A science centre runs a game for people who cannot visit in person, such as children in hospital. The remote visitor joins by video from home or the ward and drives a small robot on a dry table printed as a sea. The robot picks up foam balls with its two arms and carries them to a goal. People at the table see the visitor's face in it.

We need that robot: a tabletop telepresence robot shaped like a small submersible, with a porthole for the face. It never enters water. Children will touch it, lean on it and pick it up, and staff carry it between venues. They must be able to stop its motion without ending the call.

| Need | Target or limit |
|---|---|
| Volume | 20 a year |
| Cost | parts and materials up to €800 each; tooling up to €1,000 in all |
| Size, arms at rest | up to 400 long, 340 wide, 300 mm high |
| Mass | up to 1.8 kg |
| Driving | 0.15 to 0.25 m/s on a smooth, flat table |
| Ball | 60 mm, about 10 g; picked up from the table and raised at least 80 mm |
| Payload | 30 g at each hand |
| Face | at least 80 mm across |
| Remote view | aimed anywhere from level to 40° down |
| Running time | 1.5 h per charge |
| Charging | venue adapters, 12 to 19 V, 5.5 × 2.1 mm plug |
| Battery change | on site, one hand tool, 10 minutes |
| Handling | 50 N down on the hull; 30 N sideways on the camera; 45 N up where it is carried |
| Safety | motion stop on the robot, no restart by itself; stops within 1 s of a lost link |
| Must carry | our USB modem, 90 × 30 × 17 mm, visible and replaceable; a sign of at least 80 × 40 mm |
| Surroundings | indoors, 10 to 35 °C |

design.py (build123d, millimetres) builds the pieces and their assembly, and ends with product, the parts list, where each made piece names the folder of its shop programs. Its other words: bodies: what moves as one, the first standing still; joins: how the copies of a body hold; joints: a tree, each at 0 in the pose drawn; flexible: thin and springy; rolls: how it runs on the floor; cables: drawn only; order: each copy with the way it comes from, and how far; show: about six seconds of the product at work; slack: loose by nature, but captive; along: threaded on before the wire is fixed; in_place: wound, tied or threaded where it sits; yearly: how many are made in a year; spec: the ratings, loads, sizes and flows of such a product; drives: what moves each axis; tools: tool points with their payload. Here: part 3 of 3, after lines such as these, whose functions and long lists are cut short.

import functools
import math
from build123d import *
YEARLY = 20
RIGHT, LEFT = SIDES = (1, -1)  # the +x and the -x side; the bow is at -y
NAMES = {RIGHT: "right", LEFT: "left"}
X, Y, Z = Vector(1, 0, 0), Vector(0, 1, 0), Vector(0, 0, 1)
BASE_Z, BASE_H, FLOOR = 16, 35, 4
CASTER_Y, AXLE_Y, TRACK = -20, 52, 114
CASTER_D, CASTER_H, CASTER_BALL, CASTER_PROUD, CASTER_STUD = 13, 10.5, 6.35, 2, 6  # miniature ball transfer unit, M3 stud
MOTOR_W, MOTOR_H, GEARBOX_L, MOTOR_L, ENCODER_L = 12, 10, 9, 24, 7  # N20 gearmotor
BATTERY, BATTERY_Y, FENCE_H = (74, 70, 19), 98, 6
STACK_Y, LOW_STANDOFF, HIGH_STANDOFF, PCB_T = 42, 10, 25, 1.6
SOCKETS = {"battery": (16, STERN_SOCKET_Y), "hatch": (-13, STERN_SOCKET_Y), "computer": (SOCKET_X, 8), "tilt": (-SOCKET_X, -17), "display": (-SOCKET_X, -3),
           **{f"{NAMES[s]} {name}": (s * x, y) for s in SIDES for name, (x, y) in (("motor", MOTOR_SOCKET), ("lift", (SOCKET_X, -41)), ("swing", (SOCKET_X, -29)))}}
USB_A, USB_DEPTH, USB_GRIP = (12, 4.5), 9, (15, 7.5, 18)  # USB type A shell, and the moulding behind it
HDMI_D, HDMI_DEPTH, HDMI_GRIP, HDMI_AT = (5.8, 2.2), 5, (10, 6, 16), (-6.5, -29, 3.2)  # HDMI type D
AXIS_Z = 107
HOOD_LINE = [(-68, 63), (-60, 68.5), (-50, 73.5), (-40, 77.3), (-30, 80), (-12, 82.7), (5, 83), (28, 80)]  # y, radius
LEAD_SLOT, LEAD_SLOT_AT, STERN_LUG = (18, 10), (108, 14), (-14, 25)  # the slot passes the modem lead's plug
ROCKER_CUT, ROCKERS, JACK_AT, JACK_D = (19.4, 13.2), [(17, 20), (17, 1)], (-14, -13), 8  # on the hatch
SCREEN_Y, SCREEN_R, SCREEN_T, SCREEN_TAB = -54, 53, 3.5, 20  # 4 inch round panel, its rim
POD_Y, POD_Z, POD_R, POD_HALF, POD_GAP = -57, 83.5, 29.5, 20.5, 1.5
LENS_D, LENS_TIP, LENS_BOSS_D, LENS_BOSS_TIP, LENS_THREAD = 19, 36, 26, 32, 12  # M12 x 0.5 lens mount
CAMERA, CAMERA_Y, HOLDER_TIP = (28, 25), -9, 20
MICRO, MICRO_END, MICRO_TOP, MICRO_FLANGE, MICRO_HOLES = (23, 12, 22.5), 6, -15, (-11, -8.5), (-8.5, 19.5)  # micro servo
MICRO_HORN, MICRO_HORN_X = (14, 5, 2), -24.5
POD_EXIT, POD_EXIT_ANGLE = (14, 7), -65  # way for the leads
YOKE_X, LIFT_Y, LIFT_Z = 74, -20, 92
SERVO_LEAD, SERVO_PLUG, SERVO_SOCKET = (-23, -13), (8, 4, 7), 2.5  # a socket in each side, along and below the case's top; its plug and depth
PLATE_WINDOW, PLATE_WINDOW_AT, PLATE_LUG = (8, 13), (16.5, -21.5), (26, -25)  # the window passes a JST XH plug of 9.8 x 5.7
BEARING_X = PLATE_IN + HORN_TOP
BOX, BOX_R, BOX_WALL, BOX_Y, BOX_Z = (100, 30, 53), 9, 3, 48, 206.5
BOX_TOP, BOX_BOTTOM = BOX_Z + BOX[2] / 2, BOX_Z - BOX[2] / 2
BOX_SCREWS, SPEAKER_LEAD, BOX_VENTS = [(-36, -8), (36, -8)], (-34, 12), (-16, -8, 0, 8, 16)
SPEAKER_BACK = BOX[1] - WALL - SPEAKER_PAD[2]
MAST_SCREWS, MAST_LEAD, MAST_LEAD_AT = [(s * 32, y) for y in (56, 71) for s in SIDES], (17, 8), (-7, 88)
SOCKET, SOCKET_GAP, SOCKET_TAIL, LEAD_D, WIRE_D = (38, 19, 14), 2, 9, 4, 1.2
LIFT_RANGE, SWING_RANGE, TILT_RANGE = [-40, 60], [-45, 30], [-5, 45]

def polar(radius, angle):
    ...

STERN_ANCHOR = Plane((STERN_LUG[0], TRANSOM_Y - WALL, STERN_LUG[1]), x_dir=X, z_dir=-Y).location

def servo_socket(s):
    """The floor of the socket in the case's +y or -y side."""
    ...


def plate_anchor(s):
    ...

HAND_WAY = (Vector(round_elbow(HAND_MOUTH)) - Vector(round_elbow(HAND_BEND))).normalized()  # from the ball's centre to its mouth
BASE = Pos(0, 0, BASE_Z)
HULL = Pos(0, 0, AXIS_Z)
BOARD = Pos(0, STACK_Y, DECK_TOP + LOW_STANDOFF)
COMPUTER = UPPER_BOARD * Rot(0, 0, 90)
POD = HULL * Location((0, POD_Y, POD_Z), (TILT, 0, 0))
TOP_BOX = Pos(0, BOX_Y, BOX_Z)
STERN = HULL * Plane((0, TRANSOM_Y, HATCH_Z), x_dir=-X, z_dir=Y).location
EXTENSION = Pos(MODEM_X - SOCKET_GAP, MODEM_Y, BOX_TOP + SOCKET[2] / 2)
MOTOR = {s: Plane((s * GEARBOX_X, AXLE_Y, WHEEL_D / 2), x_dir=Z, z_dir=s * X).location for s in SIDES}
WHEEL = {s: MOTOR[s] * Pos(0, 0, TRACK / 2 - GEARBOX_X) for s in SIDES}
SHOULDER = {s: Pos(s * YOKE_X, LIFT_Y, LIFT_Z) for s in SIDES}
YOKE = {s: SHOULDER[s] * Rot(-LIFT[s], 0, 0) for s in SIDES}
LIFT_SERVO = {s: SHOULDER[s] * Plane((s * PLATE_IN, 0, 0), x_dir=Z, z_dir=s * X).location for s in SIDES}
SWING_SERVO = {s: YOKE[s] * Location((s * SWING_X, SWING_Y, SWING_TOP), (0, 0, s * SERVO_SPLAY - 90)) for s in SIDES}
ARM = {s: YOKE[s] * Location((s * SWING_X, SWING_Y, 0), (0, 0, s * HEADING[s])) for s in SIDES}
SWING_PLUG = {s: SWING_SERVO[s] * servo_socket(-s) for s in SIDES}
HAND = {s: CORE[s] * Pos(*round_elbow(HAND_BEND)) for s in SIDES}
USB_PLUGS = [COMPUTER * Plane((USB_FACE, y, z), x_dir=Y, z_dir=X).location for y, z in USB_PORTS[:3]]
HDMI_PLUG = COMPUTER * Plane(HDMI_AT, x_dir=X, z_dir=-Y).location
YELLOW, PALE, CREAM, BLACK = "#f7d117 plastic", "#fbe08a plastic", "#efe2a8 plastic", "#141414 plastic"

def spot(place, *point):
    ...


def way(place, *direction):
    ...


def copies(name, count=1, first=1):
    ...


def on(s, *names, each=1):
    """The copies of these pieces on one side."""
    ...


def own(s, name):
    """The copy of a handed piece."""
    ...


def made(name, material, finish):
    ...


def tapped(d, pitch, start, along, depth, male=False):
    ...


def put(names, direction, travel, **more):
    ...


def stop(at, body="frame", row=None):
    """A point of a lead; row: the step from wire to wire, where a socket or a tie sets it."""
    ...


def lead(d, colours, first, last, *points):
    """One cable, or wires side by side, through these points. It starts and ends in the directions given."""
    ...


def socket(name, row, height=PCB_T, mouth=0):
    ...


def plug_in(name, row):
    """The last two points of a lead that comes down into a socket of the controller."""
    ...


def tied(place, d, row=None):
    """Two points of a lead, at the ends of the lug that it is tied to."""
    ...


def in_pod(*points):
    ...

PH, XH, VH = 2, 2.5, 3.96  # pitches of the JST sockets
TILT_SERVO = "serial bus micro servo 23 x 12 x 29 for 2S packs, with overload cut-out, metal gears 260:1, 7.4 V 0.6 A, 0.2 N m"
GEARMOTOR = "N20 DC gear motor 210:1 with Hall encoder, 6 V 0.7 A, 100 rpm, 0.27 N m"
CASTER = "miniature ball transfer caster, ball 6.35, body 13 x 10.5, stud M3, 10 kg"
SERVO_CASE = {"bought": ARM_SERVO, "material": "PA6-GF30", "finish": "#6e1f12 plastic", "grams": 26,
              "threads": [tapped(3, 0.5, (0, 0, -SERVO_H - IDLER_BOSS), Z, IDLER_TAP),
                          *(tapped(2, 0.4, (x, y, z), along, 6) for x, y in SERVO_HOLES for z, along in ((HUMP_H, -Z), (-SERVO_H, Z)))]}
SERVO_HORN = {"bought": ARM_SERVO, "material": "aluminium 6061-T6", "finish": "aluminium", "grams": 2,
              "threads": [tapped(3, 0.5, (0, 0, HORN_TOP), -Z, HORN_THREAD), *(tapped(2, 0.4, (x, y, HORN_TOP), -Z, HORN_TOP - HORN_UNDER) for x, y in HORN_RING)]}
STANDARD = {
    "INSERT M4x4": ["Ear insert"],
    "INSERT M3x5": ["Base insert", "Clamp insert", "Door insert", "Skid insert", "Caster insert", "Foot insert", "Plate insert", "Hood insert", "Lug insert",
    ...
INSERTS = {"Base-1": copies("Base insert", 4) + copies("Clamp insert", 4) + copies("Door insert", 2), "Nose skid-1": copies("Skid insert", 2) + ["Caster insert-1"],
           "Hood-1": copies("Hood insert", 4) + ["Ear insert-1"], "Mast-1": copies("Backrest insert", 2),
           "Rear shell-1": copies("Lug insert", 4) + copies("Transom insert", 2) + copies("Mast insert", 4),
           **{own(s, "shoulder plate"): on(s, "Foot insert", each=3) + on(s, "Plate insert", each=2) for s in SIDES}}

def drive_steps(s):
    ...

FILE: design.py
def shoulder_steps(s):
    """The yoke is bolted to the horn while the servo is still free, so that the bearing centres the servo. Only then is the servo screwed fast."""
    return [{"group": f"{NAMES[s]} shoulder", "steps": [
                {"put": [own(s, "shoulder plate")]}, put(on(s, "Foot insert", each=3), -Z, 10), put(on(s, "Plate insert", each=2), -Y, 10),
                put(on(s, "Foot dowel", each=2), -Z, 10), put(on(s, "Cradle dowel"), -Y, 10),
                put(on(s, "Lift bearing outer", "Lift bearing inner"), -s * X, 12), put(on(s, "Lift servo", "Lift horn"), -s * X, 15),
                put([own(s, "yoke")], s * X, 15), put(on(s, "Yoke ring screw", each=2), s * X, 55), put(on(s, "Yoke screw"), s * X, 55),
                put(on(s, "Lift servo screw", each=2), s * X, 12)]},
            put([f"@{NAMES[s]} shoulder"], Z, 20)]


def yoke_steps(s):
    up, down = way(YOKE[s], 0, 0, 1), way(YOKE[s], 0, 0, -1)
    return [put(on(s, "Swing servo", "Swing horn"), way(SWING_SERVO[s], 1, 0, 0), 20), put(on(s, "Swing servo screw", each=2), down, 12),
            put(on(s, "Drive stud", each=4), up, 10), put(on(s, "Servo plug"), way(SWING_PLUG[s], 0, 0, 1), 8)]


def arm_steps(s):
    up, down, side = way(YOKE[s], 0, 0, 1), way(YOKE[s], 0, 0, -1), NAMES[s]
    return [put(on(s, "Shoulder cap"), s * X, 45), put(on(s, "Cap screw", each=2), down, 45),
            {"group": f"{side} arm", "steps": [
                {"put": [own(s, "arm top")]}, put(on(s, "Arm core"), down, 10), put([own(s, "arm bottom")], down, 10), put(on(s, "Elbow screw", each=2), down, 25)]},
            put([f"@{side} arm"], up, 35), put(on(s, "Horn screw"), up, 12),
            {"group": f"{side} link", "steps": [{"put": on(s, "Idler link")}, put(on(s, "Idler bearing outer", "Idler bearing inner"), up, 15)]},
            put([f"@{side} link"], down, 15), put(on(s, "Link screw", each=2), down, 30), put(on(s, "Idler screw"), down, 12),
            put(on(s, "Hand"), way(HAND[s], *-HAND_WAY), 45)]


def stern_plug(name, pins, first, count):
    """The last two points of some wires that come from the stern into a lying socket; its pins count from the +x end."""
    x, y = SOCKETS[name]
    return [stop(spot(BOARD, x + ((pins - count) / 2 - first + 1) * VH, y + out, PCB_T + 4.5), row=-X * VH) for out in (22, 0)]


def side_cables(s):
    """The motor's lead lets the drive drop clear of the base. The swing servo's hangs in a loop, with slack for the whole lift, and is tied behind the shoulder plate."""
    side, yoke = NAMES[s], f"{NAMES[s]} yoke"
    window = (LIFT_Y + PLATE_WINDOW_AT[0], LIFT_Z + PLATE_LUG[1])
    return [*lead(1.1, MOTOR_CORES, -s * X, Y, spot(MOTOR[s], 9.5, 0, -MOTOR_L - ENCODER_L), (s * 9, AXLE_Y - 10, 35), (s * 22, 28, 35), (s * 46, 24, 35), (s * 52, 8, 35),
                  (s * 32, -2, 35), (s * 15, -10, 40), (s * 14, -16, 52), (s * 16, -16, 62), socket(f"{side} motor", X * PH, 4, -7)),
            *lead(WIRE_D, SERVO_CORES, Y, -Z, spot(LIFT_SERVO[s] * servo_socket(-s), 0, 0, SERVO_SOCKET), (s * 52, -2, 76), (s * 51, 0, 84), (s * 45, 1, 88), *plug_in(f"{side} lift", Y * XH)),
            *lead(WIRE_D, SERVO_CORES, way(SWING_PLUG[s], 0, 0, 1), -Z, stop(spot(SWING_PLUG[s], 0, 0, SERVO_PLUG[2]), yoke),
                  stop(spot(YOKE[s], s * 10, -33, -14), yoke), stop(spot(YOKE[s], s * 7, -28, -26), yoke), (s * 72, -47, 55), (s * 63, -43, 46), (s * 70, -34, 42),
                  (s * 81, -23, 48), (s * 83, -9, 62), (s * 74, *window), (s * 63, *window), *tied(SHOULDER[s] * plate_anchor(s), WIRE_D, Z * (WIRE_D + 0.1)),
                  (s * 55, 17, 74), (s * 52, 17, 85), (s * 45, 14, 91), *plug_in(f"{side} swing", Y * XH))]


BATTERY_CORES = ("black", "yellow", "red")  # yellow: the thermistor
POWER_CORES, SWITCH_CORES, SERVO_CORES = ("red", "black"), ("red", "red"), ("black", "dark grey", "grey")
MOTOR_CORES, LINK_CORES = ("red", "white", "blue", "green", "yellow", "black"), ("red", "red", "black", "black", "white", "green")
USB_TAILS = [spot(place, 0, 0, USB_GRIP[2]) for place in USB_PLUGS]
product = {
    "name": "Submersible-styled tabletop telepresence robot",
    "yearly": YEARLY,
    "pieces": {
        **made("Base", "PETG", CREAM), **made("Nose skid", "PETG", BLACK), **made("Motor clamp", "PETG", BLACK), **made("Wheel", "PETG", BLACK),
        **made("Battery strap", "PETG", BLACK), **made("Battery door", "PETG", CREAM), **made("Battery pad", "foam", "black rubber"), **made("Deck", "acrylic", BLACK),
        **made("Motor pad", "rubber", "black rubber"), **made("Controller board", "FR4", "#1f6b3a plastic"),
        **made("Right shoulder plate", "PETG", BLACK), **made("Left shoulder plate", "PETG", BLACK),
        **made("Display cradle", "PETG", BLACK), **made("Display gasket", "foam", "black rubber"), **made("Porthole ring", "PETG", "#1c1410 plastic"),
        **made("Hood", "PETG", YELLOW), **made("Rear shell", "PETG", YELLOW), **made("Stern hatch", "PETG", BLACK),
        **made("Camera drum", "PETG", YELLOW), **made("Drum lid", "PETG", YELLOW), **made("Tilt pin", "brass C360", "brass"),
        **made("Mast", "PETG", BLACK), **made("Top box", "PETG", YELLOW), **made("Sign", "acrylic", "#f4ece0 plastic"), **made("Sign pad", "foam", "black rubber"),
        **made("Speaker pad", "foam", "black rubber"),
        **made("Right yoke", "PETG", BLACK), **made("Left yoke", "PETG", BLACK), **made("Shoulder cap", "PETG", PALE),
        **made("Right arm top", "PETG", PALE), **made("Left arm top", "PETG", PALE), **made("Right arm bottom", "PETG", PALE), **made("Left arm bottom", "PETG", PALE),
        **made("Arm core", "PETG", "#f2b63c plastic"), **made("Idler link", "PETG", PALE),
        "Gearmotor": {"bought": GEARMOTOR, "material": "mild steel S235", "finish": "zinc steel", "grams": 11},
        "Gearmotor shaft": {"bought": GEARMOTOR, "material": "steel C45", "finish": "steel", "grams": 1},
        "Tyre": {"bought": "rubber tyre 50 x 10 for a 42 mm rim", "material": "rubber", "finish": "black rubber", "grams": 7},
        "Caster cup": {"bought": CASTER, "material": "aluminium 6061-T6", "finish": "black paint", "grams": 3,
                       "threads": [tapped(3, 0.5, (0, 0, 0), Z, CASTER_STUD, male=True)]},
        "Caster ball": {"bought": CASTER, "material": "bearing steel 100Cr6", "finish": "chrome", "grams": 1},
        "Battery": {"bought": "lithium-ion battery pack 2S2P 18650, 7.4 V 4400 mAh, with 10 A protection board and 10k thermistor", "finish": "#2a62b8 plastic", "grams": 190},
        "Computer": {"bought": "Raspberry Pi 4 single-board computer with heat sink, 5 V 4 W", "finish": "#2f7d4a plastic", "grams": 52},
        "Low standoff": {"bought": "hexagon standoff M2.5 x 10, female", "material": "brass C360", "finish": "brass", "grams": 1.4,
                         "threads": [tapped(2.5, 0.45, (0, 0, 0), Z, LOW_STANDOFF)]},
        "High standoff": {"bought": "hexagon standoff M2.5 x 25, male and female", "material": "brass C360", "finish": "brass", "grams": 4.4,
                          "threads": [tapped(2.5, 0.45, (0, 0, HIGH_STANDOFF), -Z, 7), tapped(2.5, 0.45, (0, 0, 0), -Z, 6, male=True)]},
        "USB plug": {"bought": "USB type A plug, moulded on its lead", "material": "PVC", "finish": BLACK, "grams": 4},
        "HDMI plug": {"bought": "HDMI type D plug, moulded on its lead", "material": "PVC", "finish": BLACK, "grams": 2},
        "Servo plug": {"bought": "three-way plug, crimped on its servo lead", "material": "PA6", "finish": "white plastic", "grams": 0.2},
        "Display": {"bought": "round LCD display 4 inch 720 x 720 with HDMI driver board, 5 V 1.5 W", "material": "glass", "finish": "#8aa8e8 paint", "grams": 75},

        "Camera": {"bought": "USB camera module 1080p with microphone and M12 lens holder, 5 V 1 W", "finish": "#2f7d4a plastic", "grams": 6,
                   "threads": [tapped(LENS_THREAD, 0.5, (0, -HOLDER_TIP, 0), Y, 8.5)]},
        "Lens": {"bought": "wide-angle lens M12 x 0.5", "material": "glass", "finish": "#0a0a0a paint", "grams": 7,
                 "threads": [tapped(LENS_THREAD, 0.5, (0, -HOLDER_TIP, 0), Y, 7, male=True)]},
        "Tilt servo": {"bought": TILT_SERVO, "material": "ABS", "finish": BLACK, "grams": 12.5},
        "Tilt horn": {"bought": TILT_SERVO, "material": "PA6", "finish": "white plastic", "grams": 1, "threads": [tapped(2, 0.4, (MICRO_HORN_X, 0, 0), X, 6)]},
        "Lift servo": SERVO_CASE, "Lift horn": SERVO_HORN, "Swing servo": SERVO_CASE, "Swing horn": SERVO_HORN,
        "Hand": {"bought": "polyurethane sponge ball 63 mm with a straight 25 mm bore, as sold for microphones", "material": "foam", "finish": "#f0c455 rubber", "grams": 7},
        "Speaker": {"bought": "USB mini speaker in its case, 5 V 2 W", "material": "ABS", "finish": "#241c18 plastic", "grams": 65},
        "Modem": {"bought": "USB LTE modem stick, 5 V 2.5 W", "material": "ABS", "finish": BLACK, "grams": 35},
        "Extension socket": {"bought": "USB type A socket, moulded on its extension lead", "material": "PVC", "finish": BLACK, "grams": 9},
        "Cable tie": {"bought": "cable tie 2.5 x 250", "material": "PA6", "finish": "white plastic", "grams": 0.7, "flexible": True},
        **{name: {"bought": "cable tie 2.5 x 100", "material": "PA6", "finish": "white plastic", "grams": 0.2, "flexible": True} for name in ("Servo lead tie", "Modem lead tie")},
        "Stop switch": {"bought": "snap-in rocker switch 21 x 15, 10 A, motion stop", "material": "PA6", "finish": "#c0281e plastic", "grams": 4},
        "Main switch": {"bought": "snap-in rocker switch 21 x 15, 10 A", "material": "PA6", "finish": BLACK, "grams": 4},
        "Charge socket": {"bought": "JACK 5.5x2.1"},
        **{name: {"bought": standard} for standard, names in STANDARD.items() for name in names},
    },
    "bodies": {
        "frame": ["Base-1"],
        "caster ball": ["Caster ball-1"],
        "camera pod": ["Camera drum-1", "Camera-1", "Lens-1", "Tilt servo-1", "Drum lid-1", "Tilt bearing outer-1", *copies("Tilt servo screw", 2), *copies("Lid screw", 2)],
        **{f"{NAMES[s]} wheel": on(s, "Gearmotor shaft", "Wheel", "Tyre", "Wheel nut", "Set screw") for s in SIDES},
        **{f"{NAMES[s]} yoke": [own(s, "yoke"), *on(s, "Lift horn", "Lift bearing inner", "Yoke screw", "Swing servo", "Servo plug", "Shoulder cap", "Idler bearing inner", "Idler screw"),
                                *on(s, "Yoke ring screw", "Swing servo screw", "Cap screw", each=2)] for s in SIDES},
        **{f"{NAMES[s]} arm": [own(s, "arm top"), own(s, "arm bottom"), *on(s, "Swing horn", "Horn screw", "Arm core", "Idler link", "Idler bearing outer", "Hand"),
                               *on(s, "Elbow screw", "Link screw", each=2), *on(s, "Drive stud", each=4)] for s in SIDES},
    },
    "joins": [
        # The knurled inserts are melted in, and the plugs are held by their sockets' spring fingers
        *([copy, host, "press"] for host, inserts in INSERTS.items() for copy in inserts),
        *([plug, "Computer-1", "press"] for plug in [*copies("USB plug", 3), "HDMI plug-1"]),
        *([*on(s, "Servo plug", "Swing servo"), "press"] for s in SIDES),
        *([pin, own(s, "shoulder plate"), "press"] for s in SIDES for pin in on(s, "Foot dowel", each=2) + on(s, "Cradle dowel")),
        *([*on(s, "Tyre", "Wheel"), "press"] for s in SIDES),
        *([*on(s, "Lift bearing outer"), own(s, "shoulder plate"), "press"] for s in SIDES),
        *([*on(s, "Idler bearing outer", "Idler link"), "press"] for s in SIDES),
        *([*on(s, "Hand", "Arm core"), "glue"] for s in SIDES),
        ["Tilt bearing outer-1", "Drum lid-1", "press"],
        # Self-adhesive foam and rubber
        *([*on(s, "Motor pad", "Motor clamp"), "glue"] for s in SIDES),
        ["Battery pad-1", "Battery strap-1", "glue"], ["Display gasket-1", "Display cradle-1", "glue"],
        ["Speaker pad-1", "Top box-1", "glue"], ["Speaker-1", "Speaker pad-1", "glue"], ["Sign pad-1", "Speaker-1", "glue"], ["Sign-1", "Sign pad-1", "glue"],
        ["Stop switch-1", "Stern hatch-1", "snap"], ["Main switch-1", "Stern hatch-1", "snap"],
        ["Modem-1", "Extension socket-1", "press"], ["Cable tie-1", "Extension socket-1", "tie"], ["Cable tie-1", "Top box-1", "tie"],
        *([*on(s, "Servo lead tie"), own(s, "shoulder plate"), "tie"] for s in SIDES), ["Modem lead tie-1", "Rear shell-1", "tie"],
    ],
    "joints": [
        *({"name": f"{NAMES[s]} wheel", "type": "hinge", "on": "frame", "moves": f"{NAMES[s]} wheel", "at": spot(WHEEL[s], 0, 0, 0), "axis": [1, 0, 0]} for s in SIDES),
        {"name": "caster", "type": "ball", "on": "frame", "moves": "caster ball", "at": [0, CASTER_Y, CASTER_BALL / 2], "axis": [0, 0, 1], "slack": True},
        *({"name": f"{NAMES[s]} lift", "type": "hinge", "on": "frame", "moves": f"{NAMES[s]} yoke", "at": spot(SHOULDER[s], s * BEARING_X, 0, 0),
           "axis": [-1, 0, 0], "range": LIFT_RANGE} for s in SIDES),
        *({"name": f"{NAMES[s]} swing", "type": "hinge", "on": f"{NAMES[s]} yoke", "moves": f"{NAMES[s]} arm", "at": spot(ARM[s], 0, 0, 0),
           "axis": way(ARM[s], 0, 0, -s), "range": SWING_RANGE} for s in SIDES),
        {"name": "camera tilt", "type": "hinge", "on": "frame", "moves": "camera pod", "at": spot(POD, 0, 0, 0), "axis": [-1, 0, 0], "range": TILT_RANGE},
    ],
    "drives": [
        *({"joint": f"{NAMES[s]} wheel", "by": on(s, "Gearmotor", "Gearmotor shaft"), "rated": 0.07, "peak": 0.27, "speed": 450} for s in SIDES),
        *({"joint": f"{NAMES[s]} lift", "by": on(s, "Lift servo", "Lift horn"), "rated": 0.2, "peak": 0.6, "speed": 90} for s in SIDES),
        *({"joint": f"{NAMES[s]} swing", "by": on(s, "Swing servo", "Swing horn"), "rated": 0.2, "peak": 0.6, "speed": 90} for s in SIDES),
        {"joint": "camera tilt", "by": ["Tilt servo-1", "Tilt horn-1"], "rated": 0.06, "peak": 0.2, "speed": 60},
    ],
    "tools": [{"on": on(s, "Hand")[0], "at": spot(HAND[s], 0, 0, 0), "payload_kg": 0.03} for s in SIDES],
    "rolls": {"along": [0, -1, 0], "wheels": [[f"{NAMES[s]} wheel", *on(s, "Tyre")] for s in SIDES]},
    # Battery rail: the 7.4 V pack, through the controller's 10 A fuse and the main switch; 8.3 A with every drive stalled.
    # Charging: any adapter of 12 to 19 V and 1.5 A, through the jack and a 2 A fuse, feeds the LTC4002 charger: 8.4 V, 1.5 A, 0 to 50 C by the pack's thermistor.
    # 5 V rail, behind a 4 A fuse, 2.7 A of the converter's 4: computer (six-core lead, with the serial link), display, microcontroller and, at 3.3 V, the encoders.
    #   The computer's ports feed camera with microphone, speaker and modem by their USB leads, and the display's video by HDMI.
    # Motion rail, 6.3 A at most: the pack's voltage behind the stop switch, which so cuts every drive, and behind a latching MOSFET. The microcontroller reads
    #   the switch; the latch drops with a stop and stays off until it is armed again. It is also dropped on charge, and when the pack is down to 6.6 V.
    #   It feeds the TB6612 bridge (1.2 A a channel), which pulses the two gearmotors down to 6 V (0.7 A stalled), each by a six-core lead that also carries its encoder;
    #   and four arm servos (1 A stalled) and the tilt servo (0.6 A), each through its own 2 A fuse and a three-core lead with the serial bus.
    # The leads end in keyed JST plugs on the controller, motors and servos and in spade sockets on the switches; only the swing servos' are drawn
    # The hatch stands 80 off on its leads and the pack drops clear on its own. With the hatch off, four plugs lie within 30 of the window, and pull out toward it.
    "cables": [
        *lead(2, BATTERY_CORES, Z, -Y, stop(spot(BASE, -28, BATTERY_Y + 4, FLOOR + BATTERY[2]), row=X * 2.1), (-28, 111, 46.5), (-26, 122, 46.5), (-17, 126, 46.5), (-9, 118, 46.5),
              (-6, 107, 46.5), (4, 101, 46.5), (13, 108, 46.5), (14, 118, 52), (15, 121, 62), *stern_plug("battery", 3, 1, 3)),
        *side_cables(RIGHT), *side_cables(LEFT),
        *lead(2, SWITCH_CORES, -Y, -Y, stop(spot(STERN, *ROCKERS[1], -15), row=X * 7), (-21, 109, 94), (-36, 98, 93), (-48, 86, 88), (-41, 74, 83), (-28, 82, 82), (-12, 100, 85),
              (-5, 114, 86), (-5, 121, 81), (-5, 120, 73), *stern_plug("hatch", 6, 1, 2)),
        *lead(2, SWITCH_CORES, -Y, -Y, stop(spot(STERN, *ROCKERS[0], -15), row=X * 7), (-21, 108, 113), (-33, 98, 111), (-41, 80, 106), (-44, 78, 92), (-40, 96, 86), (-24, 106, 86),
              (-14, 115, 86), (-13, 121, 81), (-13, 120, 73), *stern_plug("hatch", 6, 3, 2)),
        *lead(1.6, POWER_CORES, -Y, -Y, spot(STERN, *JACK_AT, -11), (12, 113, 81), (4, 96, 84), (-6, 78, 84), (-18, 76, 86), (-30, 92, 78), (-38, 106, 73), (-36, 116, 70), (-30, 121, 70), (-23, 118, 70),
              *stern_plug("hatch", 6, 5, 2)),
        *lead(1.4, LINK_CORES, Z, -Z, spot(COMPUTER, -18, 24.5, 10), (-20, 27, 111), (0, 40, 114), (28, 50, 112), (39, 52, 100), *plug_in("computer", -Y * XH)),
        *lead(1.4, POWER_CORES, Y, -Z, spot(HULL, -18, SCREEN_Y + SCREEN_T + 11, -22), (-22, -20, 85), (-30, 6, 85), (-33, 24, 88), (-37, 35, 88), *plug_in("display", -Y * XH)),
        *lead(3.5, ["black"], X, -Y, spot(HDMI_PLUG, 0, 0, HDMI_GRIP[2]), (58, 33, 104), (52, 20, 122), (20, 2, 136), (-14, -8, 136), (-21.5, -24, 134),
              spot(HULL, -21.5, SCREEN_Y + SCREEN_T + 14, 27)),
        *lead(1.1, SERVO_CORES, way(POD, 0, 0, -1), -Z, *in_pod((-3, 4.5, -MICRO_END), (-3, *polar(POD_R - 10, POD_EXIT_ANGLE)), (-3, *polar(POD_R, POD_EXIT_ANGLE))),
              (-8, -12, 150), (-30, 8, 128), (-39, 22, 100), *plug_in("tilt", Y * XH)),
        *lead(3, ["black"], way(POD, 0, 1, -1), -Y, *in_pod((11, CAMERA_Y + 2.5, -7), (7, 3, -16), (3, *polar(POD_R, POD_EXIT_ANGLE))),
              (8, -12, 152), (30, 30, 132), (42, 80, 116), (41, 110, 112), (35, 124, 105), (24, 125, 98), USB_TAILS[2]),
        *lead(3.5, ["white"], Y, -Y, spot(TOP_BOX, SPEAKER_LEAD[0], SPEAKER_BACK, SPEAKER_LEAD[1]), (-35, 89, 229), (-30, 88, 248), (-24, 88, 259), (-15, 88, 263), (-7, 88, 258), (-5, 88, 248),
              (*MAST_LEAD_AT, 220), (*MAST_LEAD_AT, 165), (*MAST_LEAD_AT, 148), (-4, 100, 133), (1, 117, 128), (1, 127, 119), (1, 126, 109), USB_TAILS[1]),
        *lead(LEAD_D, ["black"], -X, -Y, spot(EXTENSION, -SOCKET[0] - SOCKET_TAIL, 0, 0), (-62, 67, 225), (-65, 75, 200), (-63, 84, 176), (-62, 93, 155), (-61, 101, 135),
              (-49, LEAD_SLOT_AT[0], AXIS_Z + LEAD_SLOT_AT[1]), (-33, 118, 125), *tied(HULL * STERN_ANCHOR, LEAD_D), (6, 124, 135), (19, 126, 126), (20, 127, 114), USB_TAILS[0]),
    ],
    # Set screws, drive studs, caster, tilt pin, and the clamp, yoke, horn and idler screws go in with a thread locker that is safe on plastics
    "order": [
        {"put": ["Base-1"]},
        put(copies("Base insert", 4), Z, 40), put(copies("Clamp insert", 4) + copies("Door insert", 2), -Z, 10),
        {"group": "skid", "steps": [{"put": ["Nose skid-1"]}, put(copies("Skid insert", 2), Z, 15), put(["Caster insert-1"], -Z, 15),
                                    put(["Caster cup-1", "Caster ball-1"], -Z, 15)]},
        put(["@skid"], -Z, 15), put(copies("Floor screw", 2), Z, 45),
        *drive_steps(RIGHT), *drive_steps(LEFT),
        {"group": "strap", "steps": [{"put": ["Battery strap-1"]}, put(["Battery pad-1"], -Z, 10)]},
        put(["@strap"], Z, 20), put(copies("Strap screw", 2), Z, 20),
        {"group": "deck", "steps": [{"put": ["Deck-1"]}, put(copies("Low standoff", 4), Z, 10), put(copies("Standoff screw", 4), -Z, 10),
                                    *shoulder_steps(RIGHT), *shoulder_steps(LEFT), put(copies("Foot screw", 4), -Z, 12)]},
        put(["@deck"], Z, 20), put(copies("Deck screw", 2), Z, 20), put(copies("Chassis screw", 2), -Z, 50),
        put(["Controller board-1"], Z, 70), put(copies("High standoff", 4), Z, 20), put(["Computer-1"], Z, 40), put(copies("Computer screw", 4), Z, 25),
        put(["HDMI plug-1"], X, 10),
        {"group": "porthole", "steps": [{"put": ["Display cradle-1"]}, put(["Display gasket-1"], -Y, 10), put(["Display-1"], -Y, 25),
                                        put(["Porthole ring-1"], -Y, 10), put(copies("Ring screw", 4), Y, 25)]},
        put(["@porthole"], -Y, 30), put(copies("Cradle screw", 4), -Y, 40),
        {"group": "lid", "steps": [{"put": ["Drum lid-1"]}, put(["Tilt bearing outer-1", "Tilt bearing inner-1"], X, 10)]},
        {"group": "pod", "steps": [{"put": ["Camera drum-1"]}, put(["Camera-1"], X, 40), put(["Lens-1"], way(POD, 0, -1, 0), 25),
                                   put(["Tilt servo-1", "Tilt horn-1"], X, 50), put(copies("Tilt servo screw", 2), X, 45),
                                   put(["@lid"], X, 10), put(copies("Lid screw", 2), X, 15)]},
        {"group": "hood", "steps": [{"put": ["Hood-1"]}, put(copies("Hood insert", 4), Y, 10), put(["Ear insert-1"], X, 10), put(["@pod"], way(POD, 0, -1, 0), 60),
                                    put(["Tilt pin-1"], X, 15), put(["Tilt horn screw-1"], -X, 12)]},
        put(["@hood"], -Y, 105), put(copies("Hood screw", 4), Y, 15),
        # While the hull is open behind, the camera and the servos are plugged in, and the swing servos' leads laid through the shoulder plates and tied
        put(["USB plug-3"], Y, 12), *yoke_steps(RIGHT), *yoke_steps(LEFT), {"put": copies("Servo lead tie", 2), "in_place": "tied"},
        {"group": "hatch", "steps": [{"put": ["Stern hatch-1"]}, put(["Stop switch-1", "Main switch-1", "Charge socket-1"], Y, 22), put(["Socket nut-1"], -Y, 15)]},
        {"group": "mast", "steps": [{"put": ["Mast-1"]}, put(copies("Backrest insert", 2), -Y, 10)]},
        {"group": "stern", "steps": [{"put": ["Rear shell-1"]}, put(copies("Lug insert", 4), -Z, 10), put(copies("Transom insert", 2), Y, 10), put(copies("Mast insert", 4), Z, 40),
                                     put(["@mast"], Z, 40), put(copies("Mast screw", 4), Z, 65), put(["Top box-1"], Z, 35), put(copies("Box screw", 2), -Y, 35),
                                     put(["Speaker pad-1"], -Y, 32), put(["Speaker-1"], -Y, 32), put(["Sign pad-1"], -Y, 10), put(["Sign-1"], (0, -0.8, 0.6), 10),
                                     {"put": ["Modem lead tie-1"], "in_place": "tied"}]},
        put(["@stern"], Y, 165), put(copies("Shell screw", 4), -Z, 50),
        # The shell's own two leads, then the battery's and the hatch's, are plugged in through the transom's window
        put(copies("USB plug", 2), Y, 55),
        put(["Battery-1"], -Z, 40), put(["Battery door-1"], -Z, 20), put(copies("Door screw", 2), -Z, 12),
        put(["@hatch"], Y, 22), put(copies("Hatch screw", 2), Y, 12),
        *arm_steps(RIGHT), *arm_steps(LEFT),
        put(["Extension socket-1"], Z, 10), {"put": ["Cable tie-1"], "in_place": "tied"}, put(["Modem-1"], X, 15),
    ],
    "show": [
        {"move": {"camera tilt": 40, "right lift": 45, "left lift": 45}, "seconds": 1},
        {"move": {"roll": 150, "camera tilt": 0, "right lift": -35, "left lift": -35, "right swing": -30, "left swing": -22}, "seconds": 1.6},
        {"move": {"right swing": 12, "left swing": 20.5}, "seconds": 0.8},
        {"move": {"right lift": 15, "left lift": 15, "camera tilt": 20}, "seconds": 1},
        {"move": {"roll": 0}, "seconds": 1},
        {"move": {"right lift": 0, "left lift": 0, "right swing": 0, "left swing": 0, "camera tilt": 0}, "seconds": 0.8},
    ],
    "spec": {"grams": 1600,
             "volts": 7.4, "watts": 15, "run_hours": 1.5, "size": [345, 298, 252],
             # The drives stalled; a hand that leans on the hull, knocks the pod or carries the robot by its top box
             "loads": [*({"joint": f"{NAMES[s]} {joint}", "newton_metres": stall} for s in SIDES for joint, stall in (("lift", 0.6), ("swing", 0.6), ("wheel", 0.27))),
                       {"on": "Hood-1", "newtons": 50, "way": [0, 0, -1], "at": [0, 0, AXIS_Z + HOOD_LINE[-2][1]]},
                       {"on": "Camera drum-1", "newtons": 30, "way": [1, 0, 0], "at": spot(POD, -POD_HALF, 0, POD_R - 5)},
                       {"on": "Top box-1", "newtons": 45, "way": [0, 0, 1], "at": [0, BOX_Y + BOX[1] / 2, BOX_TOP]}]},
}
